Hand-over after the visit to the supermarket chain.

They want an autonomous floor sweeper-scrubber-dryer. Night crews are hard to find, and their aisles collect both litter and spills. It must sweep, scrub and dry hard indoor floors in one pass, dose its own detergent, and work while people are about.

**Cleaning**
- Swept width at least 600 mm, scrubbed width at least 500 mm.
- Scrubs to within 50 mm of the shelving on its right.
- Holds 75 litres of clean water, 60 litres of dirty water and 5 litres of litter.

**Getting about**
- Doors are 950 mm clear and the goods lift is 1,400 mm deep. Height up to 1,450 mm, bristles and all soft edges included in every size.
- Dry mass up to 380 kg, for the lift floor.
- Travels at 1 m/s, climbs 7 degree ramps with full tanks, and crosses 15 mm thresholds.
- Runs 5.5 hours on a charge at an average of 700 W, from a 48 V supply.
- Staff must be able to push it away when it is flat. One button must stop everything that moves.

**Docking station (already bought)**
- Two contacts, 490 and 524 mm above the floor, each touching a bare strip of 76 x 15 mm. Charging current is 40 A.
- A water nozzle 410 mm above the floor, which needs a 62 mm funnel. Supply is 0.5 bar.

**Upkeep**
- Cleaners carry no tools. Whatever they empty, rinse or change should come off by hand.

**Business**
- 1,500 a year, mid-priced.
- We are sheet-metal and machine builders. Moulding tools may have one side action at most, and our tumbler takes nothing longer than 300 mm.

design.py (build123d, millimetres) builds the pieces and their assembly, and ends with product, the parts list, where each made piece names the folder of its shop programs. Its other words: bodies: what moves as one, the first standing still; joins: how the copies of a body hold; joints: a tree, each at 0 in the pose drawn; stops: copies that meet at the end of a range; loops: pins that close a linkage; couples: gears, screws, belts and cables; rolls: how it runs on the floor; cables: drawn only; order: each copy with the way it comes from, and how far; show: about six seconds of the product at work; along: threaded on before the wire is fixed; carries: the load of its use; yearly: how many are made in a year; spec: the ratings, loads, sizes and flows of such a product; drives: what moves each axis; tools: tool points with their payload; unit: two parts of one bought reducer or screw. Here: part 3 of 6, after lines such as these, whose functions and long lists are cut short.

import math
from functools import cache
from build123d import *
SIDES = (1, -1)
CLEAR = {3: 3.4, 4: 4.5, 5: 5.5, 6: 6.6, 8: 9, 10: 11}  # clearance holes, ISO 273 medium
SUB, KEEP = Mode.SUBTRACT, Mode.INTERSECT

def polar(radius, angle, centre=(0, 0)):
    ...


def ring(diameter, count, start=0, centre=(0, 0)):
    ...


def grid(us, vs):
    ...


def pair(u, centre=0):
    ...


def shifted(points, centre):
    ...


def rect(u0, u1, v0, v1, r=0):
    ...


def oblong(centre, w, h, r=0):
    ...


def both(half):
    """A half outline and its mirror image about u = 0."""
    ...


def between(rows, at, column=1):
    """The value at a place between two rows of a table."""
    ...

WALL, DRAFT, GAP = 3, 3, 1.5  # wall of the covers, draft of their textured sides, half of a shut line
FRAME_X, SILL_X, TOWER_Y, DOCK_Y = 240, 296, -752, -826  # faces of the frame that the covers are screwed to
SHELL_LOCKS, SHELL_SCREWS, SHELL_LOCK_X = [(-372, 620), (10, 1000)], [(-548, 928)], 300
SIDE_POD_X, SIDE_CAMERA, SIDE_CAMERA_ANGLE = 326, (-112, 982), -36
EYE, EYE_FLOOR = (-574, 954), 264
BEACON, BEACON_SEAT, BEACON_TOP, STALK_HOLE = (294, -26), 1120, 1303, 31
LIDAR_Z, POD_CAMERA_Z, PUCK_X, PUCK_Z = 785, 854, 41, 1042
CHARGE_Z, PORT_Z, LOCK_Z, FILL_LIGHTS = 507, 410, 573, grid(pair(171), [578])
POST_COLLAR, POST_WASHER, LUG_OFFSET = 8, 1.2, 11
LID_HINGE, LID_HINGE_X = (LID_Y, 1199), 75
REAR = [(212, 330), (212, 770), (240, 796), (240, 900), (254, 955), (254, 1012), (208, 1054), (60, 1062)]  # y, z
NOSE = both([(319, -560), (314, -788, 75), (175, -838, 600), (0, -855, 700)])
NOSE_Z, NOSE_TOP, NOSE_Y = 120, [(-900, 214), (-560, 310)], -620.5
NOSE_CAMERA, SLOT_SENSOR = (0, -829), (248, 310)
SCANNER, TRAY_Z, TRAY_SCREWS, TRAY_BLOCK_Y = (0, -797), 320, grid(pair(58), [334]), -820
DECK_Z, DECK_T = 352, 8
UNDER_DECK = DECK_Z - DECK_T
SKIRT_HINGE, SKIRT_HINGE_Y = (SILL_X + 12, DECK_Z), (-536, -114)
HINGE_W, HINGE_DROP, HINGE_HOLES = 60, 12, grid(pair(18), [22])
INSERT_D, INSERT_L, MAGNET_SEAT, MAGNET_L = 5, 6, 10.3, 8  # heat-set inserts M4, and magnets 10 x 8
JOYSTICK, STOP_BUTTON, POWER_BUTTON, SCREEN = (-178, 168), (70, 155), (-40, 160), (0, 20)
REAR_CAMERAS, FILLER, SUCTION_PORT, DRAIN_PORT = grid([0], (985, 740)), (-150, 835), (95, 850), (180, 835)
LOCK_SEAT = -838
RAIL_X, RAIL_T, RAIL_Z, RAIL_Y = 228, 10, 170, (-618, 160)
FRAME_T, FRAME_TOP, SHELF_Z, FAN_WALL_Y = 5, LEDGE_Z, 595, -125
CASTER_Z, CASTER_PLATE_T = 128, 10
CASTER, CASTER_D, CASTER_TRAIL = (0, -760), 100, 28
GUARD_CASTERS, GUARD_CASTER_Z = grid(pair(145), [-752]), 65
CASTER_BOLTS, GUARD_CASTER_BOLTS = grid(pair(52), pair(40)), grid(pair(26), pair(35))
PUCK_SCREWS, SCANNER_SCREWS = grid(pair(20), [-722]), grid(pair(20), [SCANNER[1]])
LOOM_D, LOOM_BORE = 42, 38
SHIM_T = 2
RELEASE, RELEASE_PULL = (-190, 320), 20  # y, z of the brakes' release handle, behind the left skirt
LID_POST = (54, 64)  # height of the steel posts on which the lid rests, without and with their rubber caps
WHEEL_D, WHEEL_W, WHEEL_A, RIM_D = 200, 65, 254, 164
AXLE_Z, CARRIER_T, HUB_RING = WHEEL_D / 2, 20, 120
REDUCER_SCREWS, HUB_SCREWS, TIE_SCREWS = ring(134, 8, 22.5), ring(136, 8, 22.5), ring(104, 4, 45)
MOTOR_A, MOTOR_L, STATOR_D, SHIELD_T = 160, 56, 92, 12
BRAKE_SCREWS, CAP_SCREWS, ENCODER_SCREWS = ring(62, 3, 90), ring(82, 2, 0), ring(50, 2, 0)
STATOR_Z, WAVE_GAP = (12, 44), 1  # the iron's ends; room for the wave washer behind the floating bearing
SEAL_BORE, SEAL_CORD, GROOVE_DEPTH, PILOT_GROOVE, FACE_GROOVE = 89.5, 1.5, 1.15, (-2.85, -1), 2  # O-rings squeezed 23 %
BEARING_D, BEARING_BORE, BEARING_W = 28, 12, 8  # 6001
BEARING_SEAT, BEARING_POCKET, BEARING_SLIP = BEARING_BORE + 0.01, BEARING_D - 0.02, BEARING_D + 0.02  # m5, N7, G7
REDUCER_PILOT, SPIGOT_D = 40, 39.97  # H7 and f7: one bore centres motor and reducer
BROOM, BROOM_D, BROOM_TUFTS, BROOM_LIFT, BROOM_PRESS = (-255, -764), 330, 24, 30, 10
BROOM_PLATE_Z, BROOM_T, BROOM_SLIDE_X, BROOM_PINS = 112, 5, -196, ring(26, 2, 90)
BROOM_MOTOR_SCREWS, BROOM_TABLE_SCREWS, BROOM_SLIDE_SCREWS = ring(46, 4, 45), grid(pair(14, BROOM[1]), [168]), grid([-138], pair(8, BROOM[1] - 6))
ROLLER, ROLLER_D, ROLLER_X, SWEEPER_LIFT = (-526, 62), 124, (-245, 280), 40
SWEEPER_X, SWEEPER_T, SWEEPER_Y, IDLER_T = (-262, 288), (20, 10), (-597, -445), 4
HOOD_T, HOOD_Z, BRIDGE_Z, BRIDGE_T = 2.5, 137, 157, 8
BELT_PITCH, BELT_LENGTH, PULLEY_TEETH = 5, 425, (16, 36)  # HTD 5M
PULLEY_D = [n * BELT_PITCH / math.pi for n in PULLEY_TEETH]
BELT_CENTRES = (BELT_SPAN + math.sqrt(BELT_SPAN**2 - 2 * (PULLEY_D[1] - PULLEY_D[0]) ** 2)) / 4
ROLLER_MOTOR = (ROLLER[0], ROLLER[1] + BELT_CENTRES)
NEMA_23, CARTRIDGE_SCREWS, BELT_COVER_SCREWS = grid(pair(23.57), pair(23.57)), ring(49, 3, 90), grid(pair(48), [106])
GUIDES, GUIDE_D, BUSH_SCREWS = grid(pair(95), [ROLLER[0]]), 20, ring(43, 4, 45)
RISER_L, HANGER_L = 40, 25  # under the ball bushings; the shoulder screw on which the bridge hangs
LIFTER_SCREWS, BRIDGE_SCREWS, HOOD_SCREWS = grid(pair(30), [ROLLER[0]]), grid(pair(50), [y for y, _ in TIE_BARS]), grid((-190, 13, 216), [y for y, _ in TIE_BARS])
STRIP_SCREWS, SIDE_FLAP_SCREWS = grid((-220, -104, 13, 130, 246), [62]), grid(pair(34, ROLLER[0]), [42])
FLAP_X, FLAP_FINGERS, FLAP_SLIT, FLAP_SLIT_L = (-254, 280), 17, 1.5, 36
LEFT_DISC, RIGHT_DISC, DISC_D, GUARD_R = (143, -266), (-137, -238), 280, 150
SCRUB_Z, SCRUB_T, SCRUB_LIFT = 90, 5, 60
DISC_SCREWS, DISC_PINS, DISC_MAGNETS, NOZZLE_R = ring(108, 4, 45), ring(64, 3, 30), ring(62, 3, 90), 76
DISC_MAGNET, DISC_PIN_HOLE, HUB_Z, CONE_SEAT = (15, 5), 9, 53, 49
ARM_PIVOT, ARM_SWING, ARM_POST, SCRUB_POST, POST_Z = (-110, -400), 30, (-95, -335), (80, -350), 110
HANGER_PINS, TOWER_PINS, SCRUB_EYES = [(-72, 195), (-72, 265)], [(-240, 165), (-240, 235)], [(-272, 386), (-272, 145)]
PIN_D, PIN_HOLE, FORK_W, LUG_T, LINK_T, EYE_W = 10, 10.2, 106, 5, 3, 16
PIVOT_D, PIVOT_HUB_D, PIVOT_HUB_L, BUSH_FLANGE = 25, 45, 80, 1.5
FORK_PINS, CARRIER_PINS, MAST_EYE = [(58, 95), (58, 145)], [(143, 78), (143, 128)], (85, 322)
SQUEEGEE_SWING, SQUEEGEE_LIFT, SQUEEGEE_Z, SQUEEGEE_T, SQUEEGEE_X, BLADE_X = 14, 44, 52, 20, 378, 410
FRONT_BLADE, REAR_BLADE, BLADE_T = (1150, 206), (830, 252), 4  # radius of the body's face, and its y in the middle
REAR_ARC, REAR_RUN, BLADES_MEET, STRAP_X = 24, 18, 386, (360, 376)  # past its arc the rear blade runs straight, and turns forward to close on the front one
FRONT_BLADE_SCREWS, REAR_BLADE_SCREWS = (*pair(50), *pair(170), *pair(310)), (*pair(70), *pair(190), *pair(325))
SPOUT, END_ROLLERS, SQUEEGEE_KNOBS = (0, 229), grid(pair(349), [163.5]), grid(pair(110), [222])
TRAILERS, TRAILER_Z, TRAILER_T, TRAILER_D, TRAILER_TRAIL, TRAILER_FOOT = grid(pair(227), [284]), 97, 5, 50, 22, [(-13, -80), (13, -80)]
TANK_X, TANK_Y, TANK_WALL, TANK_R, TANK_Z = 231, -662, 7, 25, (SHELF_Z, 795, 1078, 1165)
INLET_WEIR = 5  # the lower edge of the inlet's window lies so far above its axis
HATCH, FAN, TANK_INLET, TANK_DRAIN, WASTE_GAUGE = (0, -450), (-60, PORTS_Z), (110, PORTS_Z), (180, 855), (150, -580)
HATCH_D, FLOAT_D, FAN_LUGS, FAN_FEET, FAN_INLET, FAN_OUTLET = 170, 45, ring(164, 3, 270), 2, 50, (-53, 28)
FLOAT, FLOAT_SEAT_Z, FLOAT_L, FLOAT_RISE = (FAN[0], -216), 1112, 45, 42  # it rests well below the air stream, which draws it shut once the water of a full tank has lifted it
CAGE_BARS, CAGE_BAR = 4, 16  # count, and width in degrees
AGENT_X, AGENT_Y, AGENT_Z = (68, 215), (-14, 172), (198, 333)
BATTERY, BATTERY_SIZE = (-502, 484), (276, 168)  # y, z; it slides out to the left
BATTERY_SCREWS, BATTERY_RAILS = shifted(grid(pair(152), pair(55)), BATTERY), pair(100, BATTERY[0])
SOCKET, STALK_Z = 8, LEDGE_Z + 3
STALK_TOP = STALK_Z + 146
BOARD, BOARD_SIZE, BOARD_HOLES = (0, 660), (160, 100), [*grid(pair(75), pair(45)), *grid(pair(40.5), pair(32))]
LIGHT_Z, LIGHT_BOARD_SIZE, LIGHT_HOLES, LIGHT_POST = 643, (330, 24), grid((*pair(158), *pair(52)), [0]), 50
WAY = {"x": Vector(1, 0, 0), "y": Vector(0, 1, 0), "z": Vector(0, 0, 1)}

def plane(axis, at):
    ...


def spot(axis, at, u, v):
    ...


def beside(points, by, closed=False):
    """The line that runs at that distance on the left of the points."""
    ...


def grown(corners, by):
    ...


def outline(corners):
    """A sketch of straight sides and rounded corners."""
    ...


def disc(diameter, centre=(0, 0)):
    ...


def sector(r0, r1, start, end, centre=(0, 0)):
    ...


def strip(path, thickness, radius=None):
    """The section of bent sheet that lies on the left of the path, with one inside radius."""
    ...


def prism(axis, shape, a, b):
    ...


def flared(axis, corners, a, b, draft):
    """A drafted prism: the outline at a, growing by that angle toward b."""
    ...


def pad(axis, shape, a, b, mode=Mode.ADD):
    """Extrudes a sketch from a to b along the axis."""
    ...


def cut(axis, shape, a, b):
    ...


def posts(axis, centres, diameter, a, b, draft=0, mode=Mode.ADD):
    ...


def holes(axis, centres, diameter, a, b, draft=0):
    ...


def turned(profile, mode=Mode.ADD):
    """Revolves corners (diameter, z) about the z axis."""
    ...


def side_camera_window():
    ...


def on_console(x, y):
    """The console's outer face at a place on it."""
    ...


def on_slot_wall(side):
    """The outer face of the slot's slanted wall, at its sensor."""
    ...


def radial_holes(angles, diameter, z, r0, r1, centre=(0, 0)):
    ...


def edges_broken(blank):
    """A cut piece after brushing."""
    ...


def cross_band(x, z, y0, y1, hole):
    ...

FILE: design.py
def make_cross_strip():
    return cross_band((-272, 312), (1, 74), SWEEPER_Y[1] + HOOD_T, SWEEPER_Y[1] + HOOD_T + BLADE_T, CLEAR[4])


def make_strip_strap():
    return edges_broken(strip_strap_blank())


def strip_strap_blank():
    return cross_band((-250, 276), (52, 72), SWEEPER_Y[1] + HOOD_T + BLADE_T, SWEEPER_Y[1] + HOOD_T + BLADE_T + 1.5, CLEAR[4])


def make_nut_bar():
    return cross_band((-250, 276), (54, 70), SWEEPER_Y[1] - 7, SWEEPER_Y[1] - 3, 4)


def make_roller_flap():
    """The roller carries the litter up these fingers and over its top into the dust box."""
    tip, knee = Vector(SWEEPER_Y[1] - 30, 6), Vector(SWEEPER_Y[1], 42)
    root, pitch = tip + (knee - tip).normalized() * FLAP_SLIT_L, (FLAP_X[1] - FLAP_X[0]) / FLAP_FINGERS
    with BuildPart() as flap:
        pad("x", strip([(tip.X, tip.Y), (knee.X, knee.Y), (knee.X, 74)], 3, 12), *FLAP_X)
        holes("y", STRIP_SCREWS, CLEAR[4], SWEEPER_Y[1] - 3, SWEEPER_Y[1])
        add([prism("x", grown(strip([(tip.X, tip.Y), (root.X, root.Y)], 3), 1), *pair(FLAP_SLIT / 2, FLAP_X[0] + k * pitch)) for k in range(1, FLAP_FINGERS)], mode=SUB)
    return flap.part


def make_side_flap():
    with BuildPart() as flap:
        pad("x", [(ROLLER[0] + u, *rest) for u, *rest in both([(40, 1, 3), (57, 16, 3), (57, 32, 3), (44, 50, 3), (33, 50, 2), (0, 17, 32)])], 0, 3)
        holes("x", SIDE_FLAP_SCREWS, CLEAR[4], 0, 3)
    return flap.part


def make_bridge():
    top = BRIDGE_Z + BRIDGE_T
    with BuildPart() as bridge:
        pad("z", oblong((0, ROLLER[0]), 250, 112, 10), BRIDGE_Z, top)
        for diameter, centres in ((GUIDE_D + 2, GUIDES), (10.5, [(0, ROLLER[0])]), (CLEAR[5], BRIDGE_SCREWS), (5, [p for c in GUIDES for p in shifted(BUSH_SCREWS, c)])):
            holes("z", centres, diameter, BRIDGE_Z, top)
    return bridge.part


def make_bush_riser():
    """Sets a ball bushing so high that its rod always passes right through."""
    with BuildPart() as riser:
        turned([(24, 0), (54, 0), (55, 0.5), (55, RISER_L - 0.5), (54, RISER_L), (24, RISER_L)])
        holes("z", BUSH_SCREWS, CLEAR[5], 0, RISER_L)
    return riser.part


def make_bearing_cartridge():
    """z runs outward from the drive plate's inner face."""
    end = SWEEPER_T[0]
    with BuildPart() as cartridge:
        turned([(29, -6), (59, -6), (60, -5.5), (60, 0), (36, 0), (36, end - 0.5), (35, end), (29, end), (BEARING_POCKET, end - 0.5), (BEARING_POCKET, end - BEARING_W), (24, end - BEARING_W),
                (24, BEARING_W - 6), (BEARING_POCKET, BEARING_W - 6), (BEARING_POCKET, -5.5)])
        holes("z", CARTRIDGE_SCREWS, CLEAR[4], -6, 0)
    return cartridge.part


def make_roller_shaft():
    with BuildPart() as shaft:
        turned([(0, -42), (13, -42), (15.9, -39), (15.9, -6), (BEARING_SEAT, -6), (BEARING_SEAT, 36.5), (11, 37), (0, 37)])
        holes("x", [(0, -28)], 4.98, -9, 9)
    return shaft.part


def make_broom_bracket():
    with BuildPart() as bracket:
        pad("y", strip([(BROOM[0] - 32, BROOM_PLATE_Z), (BROOM_SLIDE_X, BROOM_PLATE_Z), (BROOM_SLIDE_X, 184)], BROOM_T), *pair(30, BROOM[1]))
        pad("z", [(BROOM[0] - 32, BROOM[1] - 30, 28), (0, BROOM[1] - 30), (0, BROOM[1] + 30), (BROOM[0] - 32, BROOM[1] + 30, 28)], 100, 200, KEEP)
        holes("z", [BROOM], 22.4, BROOM_PLATE_Z, BROOM_PLATE_Z + BROOM_T)
        holes("z", shifted(BROOM_MOTOR_SCREWS, BROOM), CLEAR[4], BROOM_PLATE_Z, BROOM_PLATE_Z + BROOM_T)
        holes("x", BROOM_TABLE_SCREWS, CLEAR[5], BROOM_SLIDE_X - BROOM_T, BROOM_SLIDE_X)
    return bracket.part


def make_broom_column():
    with BuildPart() as column:
        turned([(8, 0), (45, 0), (46, 0.5), (46, 6), (38, 6), (38, 43.5), (37, 44), (11, 44), (10, 43.5), (10, 22), (8, 22)])
        holes("x", [(0, 34)], 6, 0, 20)
        holes("z", BROOM_PINS, 4.98, 0, 16)
    return column.part


# ---------------------------------------------------------------- squeegee


def blade_centre(blade):
    return 0, blade[1] - blade[0]


def blade_angle(blade, x):
    return math.degrees(math.acos(x / blade[0]))


def rear_face(end=BLADE_X):
    """The line on which the rear blade lies, from right to left, as far as x = end."""
    radius, centre = REAR_BLADE[0], blade_centre(REAR_BLADE)
    turn = polar(REAR_RUN, -REAR_ARC, polar(radius, 90 - REAR_ARC, centre))
    meet, tip = (polar(FRONT_BLADE[0], blade_angle(FRONT_BLADE, x), blade_centre(FRONT_BLADE)) for x in (BLADES_MEET, BLADE_X))
    outer = [tip, (*meet, 16)] if end > BLADES_MEET else [(end, between([turn, meet], end))]
    return both([*outer, (*turn, 12), (0, centre[1] + radius / math.cos(math.radians(REAR_ARC)), radius)])[::-1]


def make_squeegee_body():
    low = SQUEEGEE_Z - SQUEEGEE_T
    with BuildPart() as body:
        pad("z", [(-SQUEEGEE_X, 0), *rear_face(SQUEEGEE_X), (SQUEEGEE_X, 0)], low, SQUEEGEE_Z)
        cut("z", disc(2 * FRONT_BLADE[0], blade_centre(FRONT_BLADE)), low, SQUEEGEE_Z)
        for diameter, centres in ((32, [SPOUT]), (8, END_ROLLERS), (6, SQUEEGEE_KNOBS), (5, [p for c in TRAILERS for p in shifted(TRAILER_FOOT, c)])):
            holes("z", centres, diameter, low, SQUEEGEE_Z)
        for blade, places, way in ((FRONT_BLADE, FRONT_BLADE_SCREWS, 1), (REAR_BLADE, REAR_BLADE_SCREWS, -1)):
            radial_holes([blade_angle(blade, x) for x in places], 5, low + SQUEEGEE_T / 2, *sorted((blade[0] - way, blade[0] + way * 14)), blade_centre(blade))
    return body.part


def blade_band(blade, places, r0, r1, x, z0, z1):
    with BuildPart() as band:
        pad("z", sector(blade[0] + r0, blade[0] + r1, blade_angle(blade, x), blade_angle(blade, -x), blade_centre(blade)), z0, z1)
        radial_holes([blade_angle(blade, x) for x in places], CLEAR[5], SQUEEGEE_Z - SQUEEGEE_T / 2, blade[0] + r0 - 1, blade[0] + r1 + 1, blade_centre(blade))
    return band.part


def make_front_blade():
    with BuildPart() as blade:
        add(blade_band(FRONT_BLADE, FRONT_BLADE_SCREWS, -BLADE_T, 0, BLADE_X, 0, SQUEEGEE_Z))
        for x in (*pair(60), *pair(160), *pair(260)):  # notches that let the water in
            add(Plane((*polar(FRONT_BLADE[0], blade_angle(FRONT_BLADE, x), blade_centre(FRONT_BLADE)), 0), x_dir=(*polar(1, blade_angle(FRONT_BLADE, x)), 0)) * prism("z", rect(-8, 4, -3, 3), 0, 10), mode=SUB)
    return blade.part


def rear_band(r0, r1, x, z0):
    with BuildPart() as band:
        pad("z", [*beside(rear_face(x), r0), *reversed(beside(rear_face(x), r1))], z0, SQUEEGEE_Z)
        radial_holes([blade_angle(REAR_BLADE, x) for x in REAR_BLADE_SCREWS], CLEAR[5], SQUEEGEE_Z - SQUEEGEE_T / 2, REAR_BLADE[0] + r0 - 1, REAR_BLADE[0] + r1 + 1, blade_centre(REAR_BLADE))
    return band.part


def make_rear_blade():
    """Its tips lie on the front blade and shut the suction chamber."""
    return rear_band(0, BLADE_T, BLADE_X, 0)


def make_front_strap():
    return edges_broken(front_strap_blank())


def front_strap_blank():
    return blade_band(FRONT_BLADE, FRONT_BLADE_SCREWS, -BLADE_T - 1.5, -BLADE_T, STRAP_X[0], 18, SQUEEGEE_Z)


def make_rear_strap():
    return edges_broken(rear_strap_blank())


def rear_strap_blank():
    return rear_band(BLADE_T, BLADE_T + 1.5, STRAP_X[1], 18)


def make_spout():
    """For 38 mm suction hose."""
    with BuildPart() as spout:
        turned([(32, 0), (38, 0), (38, 50), (32, 50)])
    return spout.part


def make_squeegee_carrier():
    """The knobs clamp in slots that are open to the rear, so that a squeegee which snags breaks away."""
    half, top = FORK_W / 2 + LUG_T, SQUEEGEE_Z + LUG_T
    with BuildPart() as carrier:
        pad("z", both([(half - 12, 150), (half - 12, 172, 2), (128, 172, 8), (128, 236, 8), (26, 244, 4), (26, 203, 22)]), SQUEEGEE_Z, top)
        pad("y", strip([(-half, 142), (-half, SQUEEGEE_Z), (half, SQUEEGEE_Z), (half, 142)], LUG_T), 127, 162)
        pad("x", [(127, 0), (300, 0), (300, 100), (162, 100), (162, 142, 13), (127, 142, 13)], -200, 200, KEEP)
        holes("x", CARRIER_PINS, PIN_D, -half, half)
        for x, y in SQUEEGEE_KNOBS:
            cut("z", rect(*pair(3.5, x), y - 3.5, y + 40, 3.5), SQUEEGEE_Z, top)
    return carrier.part


def make_squeegee_fork():
    half, face = FORK_W / 2 + LUG_T, PIVOT_HUB_D / 2
    with BuildPart() as fork:
        pad("z", strip([(-half, 74), (-half, face), (half, face), (half, 74)], LUG_T), 80, RAIL_Z - 2)
        holes("x", FORK_PINS, PIN_D, -half, half)
    return fork.part


def make_squeegee_mast():
    (y, z), foot = MAST_EYE, PIVOT_HUB_D / 2 + LUG_T
    with BuildPart() as mast:
        pad("x", [(foot, 105), (48, 105, 6), (48, 160, 10), (60, 185, 10), (60, z - 10, 8), (y + 11, z - 10, 9), (y + 11, z + 14, 10), (35, z + 14, 20), (35, 166), (foot, 166)], 0, LUG_T)
        holes("x", [MAST_EYE], PIN_HOLE, 0, LUG_T)
    return mast.part

def make_trailer_bracket():
    """The origin lies under the caster's stem."""
    with BuildPart() as bracket:
        pad("x", strip([(-91, SQUEEGEE_Z), (-56, SQUEEGEE_Z), (-56, TRAILER_Z), (14, TRAILER_Z)], TRAILER_T), -24, 24)
        pad("z", both([(24, -100), (24, -44), (13, 14, 11)]), 0, 200, KEEP)
        holes("z", TRAILER_FOOT, CLEAR[5], SQUEEGEE_Z, SQUEEGEE_Z + TRAILER_T)
        holes("z", [(0, 0)], CLEAR[8], TRAILER_Z, TRAILER_Z + TRAILER_T)
    return bracket.part


# ---------------------------------------------------------------- beacon and boards


def make_beacon_stalk():
    """z = 0 lies on its lug."""
    with BuildPart() as stalk:
        turned([(9, -10), (14, -10), (16, -9), (16, -2.5), (13.5, -2.5), (13.5, 0), (30, 0), (30, 128, 16), (46, 142), (46, 146), (9, 146)])
    return stalk.part


def bare_board(size, centres):
    with BuildPart() as board:
        pad("z", oblong((0, 0), *size), 0, 1.6)
        holes("z", centres, 3.2, 0, 1.6)
    return board.part


def make_io_board():
    return bare_board(BOARD_SIZE, BOARD_HOLES)


def make_light_board():
    return bare_board(LIGHT_BOARD_SIZE, LIGHT_HOLES)


# ---------------------------------------------------------------- bought parts, to their outside sizes


def round_part(profile):
    with BuildPart() as part:
        turned(profile)
    return part.part


def bush(bore, outside, length):
    return round_part([(bore, 0), (outside, 0), (outside, length), (bore, length)])


def hexagon(across):
    return ring(across / math.cos(math.pi / 6), 6)


@cache
def make_screw(spec):
    """A standard screw by its name, such as ISO4762 M5x12."""
    kind, size = spec.split()
    d, length = map(float, size.lstrip("M").split("x"))
    if kind == "ISO4762":
        head, high = {3: 5.5, 4: 7, 5: 8.5, 6: 10, 8: 13, 10: 16}[d], d
        crown = [(head, 0.9 * d), (head - 0.15 * d, high)]
    else:
        head, high = {3: (5.7, 1.65), 4: (7.6, 2.2), 5: (9.5, 2.75), 6: (10.5, 3.3), 4.2: (8, 3.5)}[d]
        crown = [(head, 0.15 * high), (0.85 * head, 0.55 * high), (0.5 * head, high)]
    tip = [(0.8, -length), (d, 0.8 * d - length)] if kind == "TAPPING" else [(0.76 * d, -length), (d, 0.12 * d - length)]
    with BuildPart() as screw:
        turned([(0, -length), *tip, (d, 0), (head, 0), *crown, (0, high)])
        cut("z", hexagon(0.8 * d if kind == "ISO4762" else 0.4 * head / 1.2), 0.45 * high, high)
    return screw.part


def make_nut(d, across, high):
    with BuildPart() as nut:
        pad("z", hexagon(across), 0, high)
        holes("z", [(0, 0)], d, 0, high)
    return nut.part


def make_insert():
    return round_part([(4, -INSERT_L), (INSERT_D, -INSERT_L), (INSERT_D, 0), (4, 0)])


def make_clip():
    with BuildPart() as clip:
        pad("z", disc(16), 0, 1)
        holes("z", [(0, 0)], 8, 0, 1)
        cut("z", [(0, -3.3), (9, -4), (9, 4), (0, 3.3)], 0, 1)
    return clip.part


def make_tie_down_loop():
    with BuildPart() as loop:
        with BuildLine(Plane.XZ) as path:
            FilletPolyline((-16, DECK_T + 8), (-16, -17), (16, -17), (16, DECK_T + 8), radius=9)
        with BuildSketch(Plane((-16, 0, DECK_T + 8))):
            Circle(3)
        sweep(path=path.line)
        posts("z", grid(pair(16), [0]), 11, -2, 0)
    return loop.part


def make_standoff(length):
    with BuildPart() as standoff:
        pad("z", hexagon(5.5), 0, length)
        posts("z", [(0, 0)], 3, -5, 0)
        holes("z", [(0, 0)], 3, length - 7, length)
    return standoff.part


def make_gland(size, bore, across, high):
    with BuildPart() as gland:
        turned([(bore, -6), (size, -6), (size, 8), (across + 1, 8), (across + 1, high - 4), (size, high), (bore, high)])
        pad("z", hexagon(across), 0, 3)
        holes("z", [(0, 0)], bore, 0, 3)
    return gland.part


def make_o_ring():
    with BuildPart() as seal:
        Torus((SEAL_BORE + SEAL_CORD) / 2, SEAL_CORD / 2)
    return seal.part


def make_wave_washer():
    with BuildPart() as washer:
        pad("y", strip([p[:2] for p in both([(15, 0), (12.5, 0), (9.5, WAVE_GAP), (8, WAVE_GAP), (3, 0)])[::-1]], 0.3, 1), -15, 15)
        turned(rect(23.2, 27.6, -1, 3), KEEP)
    return washer.part


def make_release_body():
    """z = 0 lies on the rail. Two Bowden cables leave its far end."""
    return round_part([(8.1, 6), (22, 6), (22, 0), (16, 0), (16, -56), (0, -56), (0, -RELEASE_PULL - 26), (12.1, -RELEASE_PULL - 26), (12.1, -20), (8.1, -20)])


def make_release_handle():
    with BuildPart() as handle:
        turned([(0, -RELEASE_PULL - 26), (12, -RELEASE_PULL - 26), (12, -RELEASE_PULL - 20), (8, -RELEASE_PULL - 20), (8, 30), (0, 30)])
        pad("z", oblong((0, 0), 56, 14, 6), 26, 38)
    return handle.part


def make_shim():
    with BuildPart() as shim:
        pad("z", oblong((0, 0), 20, 18, 2), 0, SHIM_T)
        cut("z", rect(-3, 3, -20, 3, 3), 0, SHIM_T)
    return shim.part


def make_shell_lock():
    """z = 0 bears on the shell's well. Its key turns the stud."""
    face = SHELL_LOCK_X - FRAME_X - WALL
    with BuildPart() as lock:
        turned([(0, -8), (5, -8), (5, 0), (12, 0), (12, face, 1), (0, face)])
        cut("z", oblong((0, 0), 1.6, 7), face - 12, face)
    return lock.part


def make_cable_lug():
    with BuildPart() as lug:
        pad("z", rect(-5.5, LUG_OFFSET + 4, -5.5, 5.5, 5), 0, 1.5)
        posts("z", [(LUG_OFFSET, 0)], 7.5, 0, 14)
        holes("z", [(0, 0)], 5.3, 0, 1.5)
    return lug.part


def make_hose_clip():
    with BuildPart() as clip:
        pad("y", rect(-15.5, 15.5, 0, 27, 5), -8, 8)
        holes("y", [(0, 18)], 25, -8, 8)
        posts("z", [(0, 0)], 4, -8, 0)
    return clip.part


def make_knob(thread, stud, neck=8):
    """A lobed hand knob, with a stud or, without one, tapped right through."""
    end = neck + 12
    with BuildPart() as knob:
        turned([(0, 0), (2.2 * thread, 0), (2.2 * thread, neck), (4 * thread, neck + 2, 1), (4 * thread, end, 3), (0, end)])
        holes("z", ring(4.9 * thread, 6), 1.4 * thread, neck, end)
        if stud:
            posts("z", [(0, 0)], thread, -stud, 0)
        else:
            holes("z", [(0, 0)], thread, 0, end)
    return knob.part


def make_shoulder_screw(shoulder, length, thread, depth):
    with BuildPart() as screw:
        turned([(0, -depth), (thread, -depth), (thread, 0), (shoulder - 0.03, 0), (shoulder - 0.03, length), (1.6 * shoulder, length), (1.6 * shoulder, length + 0.7 * shoulder), (0, length + 0.7 * shoulder)])
        cut("z", hexagon(shoulder / 2), length + 0.3 * shoulder, length + shoulder)
    return screw.part


def make_wheel(diameter, width, bore):
    return round_part([(bore, -width / 2), (diameter, -width / 2, width / 7), (diameter, width / 2, width / 7), (bore, width / 2)])


def make_bearing_ring(seat, track):
    land = 17.1 if seat < 17 else 17.2
    return round_part([(seat, 0), (land, 0), (land, 2.5), (track, 2.5), (track, BEARING_W - 2.5), (land, BEARING_W - 2.5), (land, BEARING_W), (seat, BEARING_W)])


def make_tyre():
    return round_part([(RIM_D + 0.1, 0), (WHEEL_D, 0, 5), (WHEEL_D, WHEEL_W, 7), (RIM_D + 0.1, WHEEL_W)])


def make_stator():
    return round_part([(54, 12), (58, 12), (58, 5.5), (72, 5.5, 2), (72, 12), (STATOR_D - 0.08, 12), (STATOR_D - 0.08, 44), (72, 44), (72, 50.5, 2), (58, 50.5), (58, 44), (54, 44)])


def make_brake_coil():
    with BuildPart() as coil:
        turned([(40.2, 0), (72, 0), (72, 26), (14, 26), (14, 19), (46, 19), (46, 7), (40.2, 7)])
        holes("z", BRAKE_SCREWS, CLEAR[4], 0, 26)
        holes("z", ENCODER_SCREWS, 3, 20, 26)
    return coil.part


def make_encoder():
    with BuildPart() as encoder:
        pad("z", oblong((0, 0), 58, 20, 9), 0, 3)
        pad("z", oblong((0, 0), 34, 20, 6), 3, 8)
        holes("z", [(0, 0)], 12, 0, 2)
        holes("z", ENCODER_SCREWS, CLEAR[3], 0, 3)
    return encoder.part


def make_reducer_spindle():
    with BuildPart() as spindle:
        turned([(24, -4), (SPIGOT_D, -4), (SPIGOT_D, 0), (146, 0), (146, 12), (96, 12), (96, 52), (24, 52)])
        holes("z", REDUCER_SCREWS, 6, 0, 12)
    return spindle.part


def make_reducer_sun():
    return round_part([(9.97, 3), (22, 3), (22, 52.5), (0, 52.5), (0, 20), (9.97, 20)])


def make_reducer_ring():
    with BuildPart() as drum:
        turned([(96.2, 13), (148, 13), (148, 56), (100, 56), (100, 62), (0, 62), (0, 53), (96.2, 53)])
        holes("z", HUB_SCREWS, 6, 38, 56)
    return drum.part


def make_caster_top():
    with BuildPart() as top:
        pad("z", oblong((0, 0), 130, 106, 8), -5, 0)
        turned([(0, -5), (80, -5), (80, -13), (20, -13), (20, -20), (0, -20)])
        holes("z", CASTER_BOLTS, CLEAR[10], -5, 0)
    return top.part


def fork_legs(inside, thickness, top, axle, half, axle_d):
    """Two legs down to an axle at (y, z), with the axle bolt's head and nut."""
    y, z = axle
    for side in SIDES:
        pad("x", [(-half, top), (y - axle_d, z - axle_d, axle_d * 0.9), (y + axle_d, z - axle_d, axle_d * 0.9), (max(half, y), top)], side * inside, side * (inside + thickness))
        pad("x", shifted(hexagon(1.6 * axle_d), axle), side * (inside + thickness), side * (inside + thickness + 0.6 * axle_d))
    posts("x", [axle], axle_d, -inside, inside)


def make_caster_fork():
    with BuildPart() as fork:
        turned([(20.2, -13.2), (88, -13.2), (88, -20), (20.2, -20)])
        fork_legs(30, 4, -19, (CASTER_TRAIL, CASTER_D / 2 - CASTER_Z), 27, 12)
    return fork.part


def make_guard_caster():
    with BuildPart() as fork:
        pad("z", oblong((0, 0), 72, 92, 8), -4, 0)
        holes("z", GUARD_CASTER_BOLTS, CLEAR[8], -4, 0)
        fork_legs(21, 3, -3, (0, GUARD_CASTER_Z - CASTER_Z), 24, 9)
    return fork.part


def make_trailer_stem():
    return round_part([(0, 24), (8, 24), (8, -20), (30, -20), (30, -27), (10, -27), (10, -33), (0, -33)])


def make_trailer_fork():
    with BuildPart() as fork:
        turned([(10.2, -27.2), (36, -27.2), (36, -33), (10.2, -33)])
        fork_legs(10, 2, -32, (TRAILER_TRAIL, TRAILER_D / 2 - TRAILER_Z), 12, 6)
    return fork.part


def make_actuator_case(shut):
    """z runs from the rear eye toward the rod."""
    with BuildPart() as case:
        pad("x", [(-11, -11, 11), (11, -11, 11), (11, 13), (-11, 13)], *pair(EYE_W / 2))
        pad("z", rect(-16, 16, -16, 48, 14), 12, 45)
        posts("z", [(0, 0)], 28, 45, shut - 28)
        posts("z", [(0, 32)], 31, 45, 118)
        holes("z", [(0, 0)], 16.2, 40, shut - 28)
        holes("x", [(0, 0)], 10.1, -10, 10)
    return case.part


def make_actuator_rod(shut):
    with BuildPart() as rod:
        posts("z", [(0, 0)], 16, 42 - shut, -8)
        pad("x", rect(-10, 10, -12, 10, 9), *pair(EYE_W / 2))
        holes("x", [(0, 0)], 10.1, -10, 10)
    return rod.part


def make_lifter_case():
    with BuildPart() as case:
        pad("z", oblong((0, 0), 76, 46, 8), -10, 0)
        posts("z", [(0, 0)], 44, -119, -10)
        holes("z", [(0, 0)], 16.2, -119, -20)
        holes("z", grid(pair(LIFTER_SCREWS[0][0]), [0]), 6, -10, 0)
    return case.part


def tapped_rod(diameter, length, thread):
    return round_part([(thread, 0), (diameter - 1, 0), (diameter, 0.5), (diameter, length - 1), (diameter - 2, length), (0, length), (0, 2.5 * thread), (thread, 2.5 * thread)])


def make_linear_bush():
    """LMK20LUU."""
    with BuildPart() as bearing:
        pad("z", oblong((0, 0), 42, 42, 5), 0, 8)
        posts("z", [(0, 0)], 32, 8, 80)
        holes("z", [(0, 0)], GUIDE_D + 0.06, 0, 80)
        holes("z", BUSH_SCREWS, CLEAR[5], 0, 8)
    return bearing.part


def make_broom_slide():
    y, foot = BROOM[1], CASTER_Z + CASTER_PLATE_T
    with BuildPart() as body:
        pad("z", rect(BROOM_SLIDE_X + 8.2, -148, y - 22, y + 22, 3), foot, 228)
        pad("z", rect(-152, -130, y - 22, y + 22, 3), foot, foot + 6)
        cut("z", rect(BROOM_SLIDE_X, -176, y - 6.1, y + 6.1), 150 - BROOM_PRESS, 186 + BROOM_LIFT)
        holes("z", BROOM_SLIDE_SCREWS, CLEAR[5], foot, foot + 6)
    return body.part


def make_broom_table():
    with BuildPart() as table:
        pad("x", oblong((BROOM[1], 168), 46, 44, 2), BROOM_SLIDE_X, BROOM_SLIDE_X + 8)
        pad("x", oblong((BROOM[1], 168), 12, 36), BROOM_SLIDE_X + 8, -176.2)
        holes("x", BROOM_TABLE_SCREWS, 5, BROOM_SLIDE_X, BROOM_SLIDE_X + 8)
    return table.part


def make_broom_motor():
    with BuildPart() as motor:
        turned([(10.1, -3), (22, -3), (22, 0), (56, 0), (56, 34), (52, 34), (52, 78, 3), (0, 78), (0, 16), (10.1, 16)])
        holes("z", BROOM_MOTOR_SCREWS, 4, 0, 10)
    return motor.part


def make_broom_motor_shaft():
    with BuildPart() as shaft:
        posts("z", [(0, 0)], 9.97, -29, 15)
        cut("z", rect(4, 6, -5, 5), -29, -10)
    return shaft.part


def tuft(root, tip, narrow, wide, thick):
    along = Vector(tip) - Vector(root)
    sections = [(at, [(w, 0), (w - 1.5, thick / 2), (1.5 - w, thick / 2), (-w, 0), (1.5 - w, -thick / 2), (w - 1.5, -thick / 2)]) for at, w in ((root, narrow / 2), (tip, wide / 2))]
    ends = [Plane(at, x_dir=along.cross(Vector(0, 0, 1)), z_dir=along) * outline(corners) for at, corners in sections]
    return Solid(Shell([*ends, *[Face(Wire.make_polygon([a @ 0, a @ 1, b @ 1, b @ 0])) for a, b in zip(ends[0].edges(), ends[1].edges())]])).fix()


def make_broom():
    with BuildPart() as broom:
        turned([(CLEAR[8], 52), (26, 52), (26, 37), (74, 37), (88, 50), (88, 54), (50, 63), (CLEAR[8], 63)])
        add([tuft((*root, 43), (*tip, 3.6), 6, 16, 7) for root, tip in zip(ring(66, BROOM_TUFTS), ring(BROOM_D, BROOM_TUFTS))])
        holes("z", BROOM_PINS, 5.4, 55, 63)
    return broom.part


def make_roller():
    """Six helical rows of tufts on a core of ten segments; z runs from the driven end."""
    length = ROLLER_X[1] - ROLLER_X[0]
    joints = [corner for k in range(1, 10) for corner in ((44, 6.5 + 51 * k), (43, 6.5 + 51 * k), (43, 7.5 + 51 * k), (44, 7.5 + 51 * k))]
    with BuildPart() as roller:
        turned([(16.1, 0), (50, 0), (50, 6), (44, 6), *joints, (44, length - 6), (50, length - 6), (50, length), (BEARING_D - 0.03, length), (BEARING_D - 0.03, length - BEARING_W),
                (22, length - BEARING_W), (22, length - 14), (0, length - 14), (0, 28), (16.1, 28)])
        cut("z", oblong((0, 0), 31, 5.2), 0, 15)
        add([tuft(*[(*polar(r, 60 * row + 5.5 * k + 5), 13.4 + 12.75 * k) for r in (20, ROLLER_D / 2 - 0.3)], 6, 8, 7) for row in range(6) for k in range(40)])
    return roller.part


def make_disc_brush():
    """A trough catches the nozzle's water and leads it through holes to the bristles."""
    with BuildPart() as brush:
        turned([(40, 35), (DISC_D - 2, 35), (DISC_D - 2, 46), (DISC_D - 30, 53), (40, 53)])
        holes("z", [(0, 0)], 90, 51, 53)
        holes("z", DISC_PINS, DISC_PIN_HOLE, 35, 53)
        turned([(2 * NOZZLE_R - 22, 43), (2 * NOZZLE_R + 4, 43), (2 * NOZZLE_R + 10, 53), (2 * NOZZLE_R - 22, 53)], SUB)
        holes("z", ring(2 * NOZZLE_R - 8, 12), 10, 35, 53)
        add([prism("z", ring(12, 6, centre=p), 0, 35) for r in range(86, 135, 16) for p in ring(2 * r, round(r / 2.4))])
    return brush.part


def make_brush_ring():
    with BuildPart() as plate:
        turned([(40, 51), (90, 51), (90, 53), (40, 53)])
        holes("z", DISC_PINS, DISC_PIN_HOLE, 51, 53)
    return plate.part


def make_disc_motor():
    with BuildPart() as motor:
        turned([(20.1, -4), (50, -4), (50, 0), (124, 0), (124, 8), (94, 8), (94, 56), (88, 58), (88, 120, 5), (0, 120), (0, 20), (20.1, 20)])
        holes("z", DISC_SCREWS, CLEAR[5], 0, 8)
    return motor.part


def make_disc_motor_shaft():
    with BuildPart() as shaft:
        turned([(8, -41.5), (19.97, -41.5), (19.97, -12), (26, -12), (26, -4.5), (19.97, -4.5), (19.97, 19), (0, 19), (0, -22), (8, -22)])
        pad("z", rect(8, 12.5, -2.98, 2.98), -38, -14)
    return shaft.part


def make_roller_motor():
    with BuildPart() as motor:
        pad("z", oblong((0, 0), 60, 60, 5), -10, 0)
        turned([(8.1, 2), (38.1, 2), (38.1, -10), (57, -10), (57, -108, 3), (0, -108), (0, -20), (8.1, -20)])
        holes("z", [(0, 0)], 8.1, -20, 2)
        holes("z", NEMA_23, 5, -10, 0)
    return motor.part


def make_roller_motor_shaft():
    with BuildPart() as shaft:
        posts("z", [(0, 0)], 8, -19, 36)
        cut("z", rect(3.5, 5, -4, 4), 18, 36)
    return shaft.part


def make_motor_pulley():
    """Its bore has the shaft's flat."""
    with BuildPart() as pulley:
        add(make_pulley(PULLEY_TEETH[0], 8.03, True))
        pad("z", rect(3.53, 5, -3, 3), 0, 14)
    return pulley.part


def make_pulley(teeth, bore, flanged):
    outside = teeth * BELT_PITCH / math.pi - 1.14
    with BuildPart() as pulley:
        turned([(bore, 0), (outside - 6, 0), (outside - 6, 2.5), (outside, 2.5), (outside, 14), (bore, 14)])
        holes("z", ring(outside - 1.2, teeth), 3, 2.5, 14)
        for z in (2.5, 14) if flanged else ():
            add(Pos(0, 0, z - 0.5) * bush(bore + 4, outside + 6, 1))
    return pulley.part


def make_belt():
    def loop(grow):
        (small, large), lean = [d / 2 - 0.57 + grow for d in PULLEY_D], math.degrees(math.asin((PULLEY_D[1] - PULLEY_D[0]) / 2 / BELT_CENTRES))
        low, high = [polar(large, a) for a in (180 - lean, 270, lean)], [polar(small, a, (0, BELT_CENTRES)) for a in (lean, 90, 180 - lean)]
        return Face(Wire([Edge.make_three_point_arc(*low), Edge.make_line(low[2], high[0]), Edge.make_three_point_arc(*high), Edge.make_line(high[2], low[0])]))

    with BuildPart() as belt:
        pad("z", loop(1.7), 0, 9)
        cut("z", loop(0), 0, 9)
    return belt.part


def hinge_leaf(way, knuckles):
    with BuildPart() as leaf:
        pad("z", rect(*pair(HINGE_W / 2), *sorted((way * 3, way * 30)), 2), -HINGE_DROP, 3 - HINGE_DROP)
        for a, b in knuckles:
            pad("x", [(way * 3, 2 - HINGE_DROP), (way * 6.5, 2 - HINGE_DROP), (way * 6.5, -3), (way * 3, 2)], a, b)
            posts("x", [(0, 0)], 11, a, b)
        posts("x", [(0, 0)], 5 if way > 0 else 5.1, *pair(HINGE_W / 2), mode=Mode.ADD if way > 0 else SUB)
        holes("z", [(u, way * v) for u, v in HINGE_HOLES], CLEAR[4], -HINGE_DROP, 0)
    return leaf.part


def make_panel_device(thread, length, head):
    """A sensor, lamp or control on a threaded barrel; head: its profile above the panel."""
    return round_part([(0, -length), (thread, -length), (thread, 0), *head])


def make_line_laser():
    with BuildPart() as laser:
        posts("z", [(0, 0)], 16, -24, 0)
        pad("z", oblong((0, 0), 30, 19, 9), 0, 17)
        holes("z", [(0, 0)], 6, 14, 17)
    return laser.part


def make_low_camera():
    with BuildPart() as camera:
        posts("z", [(0, 0)], 22, -22, 0)
        pad("z", oblong((0, 0), 44, 27, 3), 0, 10)
        add(Solid.make_cone(13, 10, 10, Plane((0, 0, 10))))
    return camera.part


def make_screen():
    with BuildPart() as screen:
        posts("z", [(0, 0)], 22, -16, 0)
        pad("z", oblong((0, 0), 210, 140, 10), 0, 12)
        cut("z", oblong((0, 0), 190, 120, 2), 11.5, 12)
    return screen.part


def make_side_eye():
    with BuildPart() as eye:
        posts("z", [(0, 0)], 16, -16, 0)
        loft([plane("z", z) * outline(c) for z, c in ((0, oblong((0, 0), 44, 46, 12)), (22, oblong((0, 0), 44, 46, 12)), (38, oblong((0, 10), 26, 16, 6)))], ruled=True)
    return eye.part


def make_side_camera():
    with BuildPart() as camera:
        pad("x", grown(side_camera_window(), -0.05), SIDE_POD_X - 18, SIDE_POD_X - 1)
    return camera.part


def make_pod_lidar():
    with BuildPart() as lidar:
        turned([(0, -18), (22, -18), (22, 0), (32, 0), (32, 44), (50, 44), (50, 48), (44, 48), (44, 54, 4), (26, 66, 14), (0, 67)])
        pad("z", oblong((0, 0), 60, 58, 8), 6, 44)
        pad("z", rect(-25, 25, 27, 46, 2), 6, 38)
    return lidar.part


def make_pod_camera():
    with BuildPart() as camera:
        pad("y", oblong((0, POD_CAMERA_Z), 76, 16, 3), -808, TOWER_Y)
        pad("y", oblong((0, POD_CAMERA_Z), 67, 8, 3), -826, -808)
        holes("y", grid(pair(20), [POD_CAMERA_Z]), 4, TOWER_Y - 10, TOWER_Y)
    return camera.part


def make_puck():
    with BuildPart() as puck:
        rows = ((0, rect(-37, 37, -790, -702, 16)), (16, rect(-40, 40, -794, -700, 22)), (84, rect(-28, 28, -772, -704, 18)))
        loft([plane("z", PUCK_Z + z) * outline(c) for z, c in rows], ruled=True)
        cut("x", [(-800, PUCK_Z + 54), (-690, PUCK_Z + 83), (-690, 1200), (-800, 1200)], -50, 50)
        for x in range(-20, 21, 5):
            cut("y", oblong((x, PUCK_Z + 7), 2.5, 8), -800, -787)
        holes("z", PUCK_SCREWS, 5, PUCK_Z, PUCK_Z + 12)
    return puck.part


def make_scanner():
    with BuildPart() as scanner:
        pad("z", oblong(SCANNER, 52, 42, 6), TRAY_Z + 6, UNDER_DECK)
        add(Pos(*SCANNER, 0) * round_part([(0, 288), (35, 288, 3), (44, TRAY_Z - 4), (40, TRAY_Z - 4), (40, TRAY_Z + 6), (0, TRAY_Z + 6)]))
        holes("z", SCANNER_SCREWS, 4, UNDER_DECK - 10, UNDER_DECK)
    return scanner.part


def make_nose_camera():
    with BuildPart() as camera:
        pad("z", oblong(NOSE_CAMERA, 91.8, 23.8, 10.9), 215, 260)
        cut("x", [*[(y, z + 4.5) for y, z in NOSE_TOP], (-900, 320)], -60, 60)
    return camera.part


def make_fill_light():
    with BuildPart() as lamp:
        pad("z", oblong((0, 0), 40.4, 23.4, 8.2), -10, 0)
        add(flared("z", oblong((0, 0), 20, 8, 2), -4, 0.1, 50), mode=SUB)
    return lamp.part


def make_bumper():
    """A safety edge with its switch inside, bent to the nose."""
    with BuildPart() as edge:
        rows = ((NOSE_Z - 1, 8), (NOSE_Z + 3, 13), (NOSE_Z + 11, 13), (NOSE_Z + 16, 7))
        loft([plane("z", z) * outline(grown(NOSE, by)) for z, by in rows], ruled=True)
        add(flared("z", grown(NOSE, 0.05), 100, 320, -1.2), mode=SUB)
        cut("y", rect(-400, 400, 0, 300), -714, -500)
    return edge.part


def make_unit(pitch, depth, high, fins=0, barrel=0, upright=False):
    """A cased unit on a foot with two M5 holes; it may have fins, or a motor that lies along y. Its sockets stand on top, or on the edges if it hangs upright."""
    with BuildPart() as unit:
        pad("z", oblong((0, 0), pitch + 14, depth, 4), 0, 4)
        pad("z", oblong((0, 0), pitch - 14, depth if not barrel else depth * 0.45, 3), 4, high)
        if barrel:
            posts("y", [(0, barrel / 2 + 3)], barrel, -depth / 2, depth / 2)
        for k in range(fins):
            cut("z", oblong(((k - (fins - 1) / 2) * (pitch - 24) / fins, 0), 5, depth), high - 8, high)
        if upright:
            pad("z", oblong((0, 0), pitch - 24, depth + 2 * SOCKET, 2), 9, 25)
        else:
            pad("z", oblong((0, 0), pitch - 18, 16, 2), high - 8, high + SOCKET)
        holes("z", grid(pair(pitch / 2), [0]), CLEAR[5], 0, 4)
    return unit.part


def make_small_unit(width, length, high, centres):
    with BuildPart() as unit:
        pad("z", oblong((0, 0), width, length, 3), 0, 3)
        pad("z", oblong((0, 0 if len(centres) > 1 else 14), width, 38 if len(centres) > 1 else 16, 3), 3, high)
        holes("z", centres, CLEAR[4], 0, 3)
    return unit.part


def make_battery():
    (y, z), (width, high) = BATTERY, BATTERY_SIZE
    with BuildPart() as battery:
        pad("x", oblong(BATTERY, width, high, 8), 1 - FRAME_X, FRAME_X)
        pad("x", oblong(BATTERY, width + 44, high, 8), FRAME_X, FRAME_X + 4)
        pad("z", rect(FRAME_X, FRAME_X + 40, *pair(70, y), 10), *pair(6, z))
        cut("z", rect(FRAME_X + 4, FRAME_X + 30, *pair(58, y), 4), *pair(6, z))
        cut("y", oblong((0, 500), 200, 30, 4), y + width / 2 - 3, y + width / 2)
        holes("x", BATTERY_SCREWS, CLEAR[5], FRAME_X, FRAME_X + 4)
    return battery.part


def make_fan():
    """It draws through its face, and blows down through the spigot at its rim."""
    with BuildPart() as fan:
        turned([(FAN_INLET + 2, FAN_FEET), (145, FAN_FEET, 4), (145, 54, 8), (96, 62), (96, 112, 6), (0, 112), (0, 38), (FAN_INLET, 38), (FAN_INLET, FAN_FEET + 2)])
        posts("z", FAN_LUGS, 26, 0, 3.5)
        posts("y", [FAN_OUTLET], 38, 0, -90)
        holes("z", FAN_LUGS, CLEAR[4], 0, 3.5)
        holes("y", [FAN_OUTLET], 33, 8, -90)
        cut("z", rect(FAN_OUTLET[0], 0, -8, 8), 26, 38)
    return fan.part


def tank_flange(hole, bore):
    """The spigot and the flange by which a fitting is spin-welded to a tank."""
    return [(bore, -TANK_WALL), (hole - 0.4, -TANK_WALL), (hole - 0.4, 0), (hole + 16, 0), (hole + 16, 3)]


def make_float_valve():
    """An upright cage of bars under its seat. A neck leads from over the seat through the tank's wall, and ends in a spigot that slides in the fan's sleeve."""
    (x, y), wall, seat, foot = FLOAT, FAN_WALL_Y - TANK_WALL, FLOAT_SEAT_Z, FLOAT_SEAT_Z - FLOAT_L - FLOAT_RISE
    neck, over, tip = (x, wall - 33), (x, seat + 21.5), FAN_WALL_Y + 26
    with BuildPart() as valve:
        add(Pos(*FLOAT) * round_part([(0, foot - 3), (58, foot - 3), (58, seat + 3), (40, seat + 3), (40, seat + 40, 14), (0, seat + 40)]))
        posts("z", [neck], 40, FAN[1] - 22, seat + 40)
        posts("y", [over], 35, y, neck[1])
        for diameter, a, b in ((38, neck[1], tip), (60, wall - 4, wall), (44, wall, FAN_WALL_Y + 6.5)):
            posts("y", [FAN], diameter, a, b)
        for diameter, a, b in ((52, foot, seat), (34, foot - 3, seat + 30)):
            holes("z", [FLOAT], diameter, a, b)
        holes("z", [neck], 34, FAN[1] - 19, seat + 37.5)
        holes("y", [over], 30, y, neck[1])
        holes("y", [FAN], 32, neck[1], tip)
        for bar in range(0, 360, 360 // CAGE_BARS):
            cut("z", sector(25, 30, bar + CAGE_BAR / 2, bar + 360 / CAGE_BARS - CAGE_BAR / 2, FLOAT), foot + 4, seat)
    return valve.part


def make_float():
    return round_part([(0, 0), (51.4, 0, 3), (51.4, FLOAT_L, 3), (0, FLOAT_L)])


def make_suction_fitting():
    """Its window turns the water up and to the left, away from the float, and keeps a full tank from running back on a ramp."""
    with BuildPart() as fitting:
        turned([(0, -70), (39.6, -70), *tank_flange(40, 33)[2:], (38, 3), (38, 26), (33, 26), (33, -67), (0, -67)])
        cut("z", rect(-25, 0, INLET_WEIR, 25), -67, -20)
    return fitting.part


def make_tank_elbow(z):
    high = z - TANK_Z[1]
    with BuildPart() as elbow:
        turned([*tank_flange(25, 20), (29, 3), (29, high + 15, 4), (0, high + 15), (0, high + 11), (20, high + 11)])
        posts("y", [(0, high)], 25, 5, 36)
        holes("y", [(0, high)], 19, 0, 36)
        holes("z", [(0, 0)], 20, 0, high + 11)
    return elbow.part


def make_level_sensor(length):
    return round_part([(0, -length), (8, -length), (8, 10 - length), (23, 10 - length, 3), (23, 34 - length, 3), (8, 34 - length), *tank_flange(25, 8), (24, 3), (24, 14, 2), (0, 14)])


def make_buffer(length):
    return round_part([(0, -5), (5, -5), (5, 0), (12, 0), (12, length, 3), (0, length)])


def make_lid_post():
    return round_part([(0, -5), (5, -5), (5, 0), (12, 0), (12, LID_POST[0]), (0, LID_POST[0])])


def make_lid_cap():
    return round_part([(0, LID_POST[0]), (12, LID_POST[0]), (12, LID_POST[1], 3), (0, LID_POST[1])])


def make_grommet():
    return round_part([(LOOM_BORE, -DECK_T), (LOOM_D + 1.2, -DECK_T), (LOOM_D + 1.2, 0), (LOOM_D + 5, 0), (LOOM_D + 5, 1.5), (LOOM_BORE, 1.5)])


def make_tank_fitting(hole, bore):
    return round_part([*tank_flange(hole, bore), (bore + 5, 3), (bore + 5, 26), (bore, 26)])


def make_hatch():
    with BuildPart() as hatch:
        turned([(160, -TANK_WALL), (169.6, -TANK_WALL), (169.6, 0), (206, 0), (206, 5), (186, 5), (186, 16, 3), (0, 16), (0, 10), (160, 10)])
        pad("z", oblong((0, 0), 110, 14, 6), 16, 28)
    return hatch.part


def make_agent_box():
    """The filler cap is at its back, the tube's coupling at its front."""
    width, length, high = (b - a for a, b in (AGENT_X, AGENT_Y, AGENT_Z))
    with BuildPart() as box:
        pad("z", oblong((0, 0), width, length, 12), 0, high)
        posts("y", [(0, 90)], 42, length / 2 - 1, length / 2 + 12)
        cut("z", oblong((0, 0), width - 3, length - 3, 10.5), 1.5, high - 1.5)
        holes("y", [(0, 116)], 7, -length / 2 - 1, 5 - length / 2)
    return box.part


def make_drain_pump():
    """Its outlet points down, for the drain hose."""
    with BuildPart() as pump:
        turned([(0, -70), (42, -70, 3), (42, -16), (44, -16), (44, 0), (56, 0), (56, 6), (40, 6), (40, 38, 3), (0, 38)])
        posts("y", [(0, 22)], 25, 0, -45)
        holes("y", [(0, 22)], 19, 0, -45)
    return pump.part


def make_suction_elbow():
    with BuildPart() as elbow:
        turned([(0, 52), (44, 52, 6), (44, 5), (56, 5), (56, 0), (44, 0), (44, -16), (38, -16), (38, -40), (0, -40)])
        posts("y", [(0, 30)], 38, 0, -50)
        holes("z", [(0, 0)], 32, -40, 46)
        holes("y", [(0, 30)], 31, 0, -50)
    return elbow.part


def make_nozzle():
    with BuildPart() as nozzle:
        turned([(5, -8), (10, -8), (10, 6), (9, 6), (9, 22), (5, 22)])
        pad("z", hexagon(14), 0, 6)
        holes("z", [(0, 0)], 5, 0, 6)
    return nozzle.part


def make_beacon_base():
    return round_part([(46.2, -5), (60, -5), (76, 4), (76, 28), (44, 28), (44, 18), (0, 18), (0, 0), (46.2, 0)])


def make_beacon_dome():
    return round_part([(0, 20), (43.8, 20), (43.8, 28), (74, 28), (74, BEACON_TOP - STALK_TOP, 35), (0, BEACON_TOP - STALK_TOP)])


# ---------------------------------------------------------------- where things stand


def facing(axis, at, centre, way):
    """A place whose z points along the axis, one way or the other; on x and y its own y points up."""
    out = WAY[axis] * way
    return Plane(spot(axis, at, *centre), x_dir=WAY["x"] if axis == "z" else WAY["z"].cross(out), z_dir=out).location


def on(axis, at, centres, way, frame=Location()):
    return [frame * facing(axis, at, c, way) for c in centres]


def outside(at, centres):
    """Places on both sides of the robot, facing out."""
    return [p for side in SIDES for p in on("x", side * at, centres, side)]


def on_axles(a, centres=((0, 0),), way=1):
    return [p for side in SIDES for p in on("z", a, centres, way, facing("x", 0, (0, AXLE_Z), side))]


def on_arc(radius, angles, z, way, centre, frame=Location()):
    return [frame * Plane((*polar(radius, a, centre), z), z_dir=(*polar(way, a), 0)).location for a in angles]


def linking(a, b):
    return Plane((0, *a), x_dir=(1, 0, 0), z_dir=WAY["x"].cross(Vector(0, *b) - Vector(0, *a))).location


def raised(point):
    return *point[:-1], point[-1] + SCRUB_LIFT


def behind(place, wall=WALL):
    """The seat of a nut on the far side of a wall."""
    return place * Pos(0, 0, -wall) * Rot(180, 0, 0)


def along_x(x, thickness):
    """A plate whose thickness runs from x = 0, on both sides of the robot."""
    return [Pos(x, 0, 0), Pos(-x - thickness, 0, 0)]


UP = Pos(0, 0, SCRUB_LIFT)
SCRUB_TOP, DISCS, LINK_X = SCRUB_Z + SCRUB_T, (LEFT_DISC, RIGHT_DISC), FORK_W / 2 + LUG_T
EYE_Z = POST_Z + 0.2 + EYE_W / 2 + SCRUB_LIFT

# rear eye, rod eye and the eyes' axis
ACTUATORS = [((0, *SCRUB_EYES[0]), (0, *raised(SCRUB_EYES[1])), (1, 0, 0)), ((*SCRUB_POST, EYE_Z), (*ARM_POST, EYE_Z), (0, 0, 1)), ((0, *MAST_EYE), (0, *CARRIER_PINS[1]), (-1, 0, 0))]
LINK_PINS = [*HANGER_PINS, *map(raised, [*TOWER_PINS, SCRUB_EYES[1]]), *FORK_PINS, *CARRIER_PINS]
EYE_PINS, EYE_X = [SCRUB_EYES[0], MAST_EYE], EYE_W / 2 + 0.5 + LUG_T
PIVOTS = [UP * Pos(*ARM_PIVOT, SCRUB_TOP), facing("z", RAIL_Z, (0, 0), -1)]
BELT_SIDE, MOTOR_SIDE = (facing("x", SWEEPER_X[0], c, -1) for c in (ROLLER, ROLLER_MOTOR))
PLATE_X = SWEEPER_X[0] - SWEEPER_T[0], SWEEPER_X[1] + SWEEPER_T[1]
HINGES = [*[Plane((side * SKIRT_HINGE[0], y, SKIRT_HINGE[1]), x_dir=(0, side, 0), z_dir=(side, 0, 0)).location for side in SIDES for y in SKIRT_HINGE_Y],
          *[Pos(x, *LID_HINGE) for x in pair(LID_HINGE_X)]]
BOARD_AT, LIGHT_AT = facing("y", TOWER_Y + FRAME_T + 10, BOARD, 1), facing("y", TOWER_Y - LIGHT_POST, (0, LIGHT_Z), -1)
CONTROLS = [on_console(*c) for c in (JOYSTICK, STOP_BUTTON, POWER_BUTTON, SCREEN)]
REAR_CAMERAS_AT, REAR_PORTS_AT = ([facing("y", between([(z, y) for y, z in REAR[:-1]], c[1]), c, 1) for c in places] for places in (REAR_CAMERAS, (FILLER, SUCTION_PORT, DRAIN_PORT)))
EYES_AT, LIDAR_AT, LOCK_AT = outside(EYE_FLOOR, [EYE]), facing("y", TOWER_Y - WALL, (0, LIDAR_Z), -1), facing("y", LOCK_SEAT - WALL, (0, LOCK_Z), -1)
SLOT_SENSORS_AT = [on_slot_wall(side) for side in SIDES]
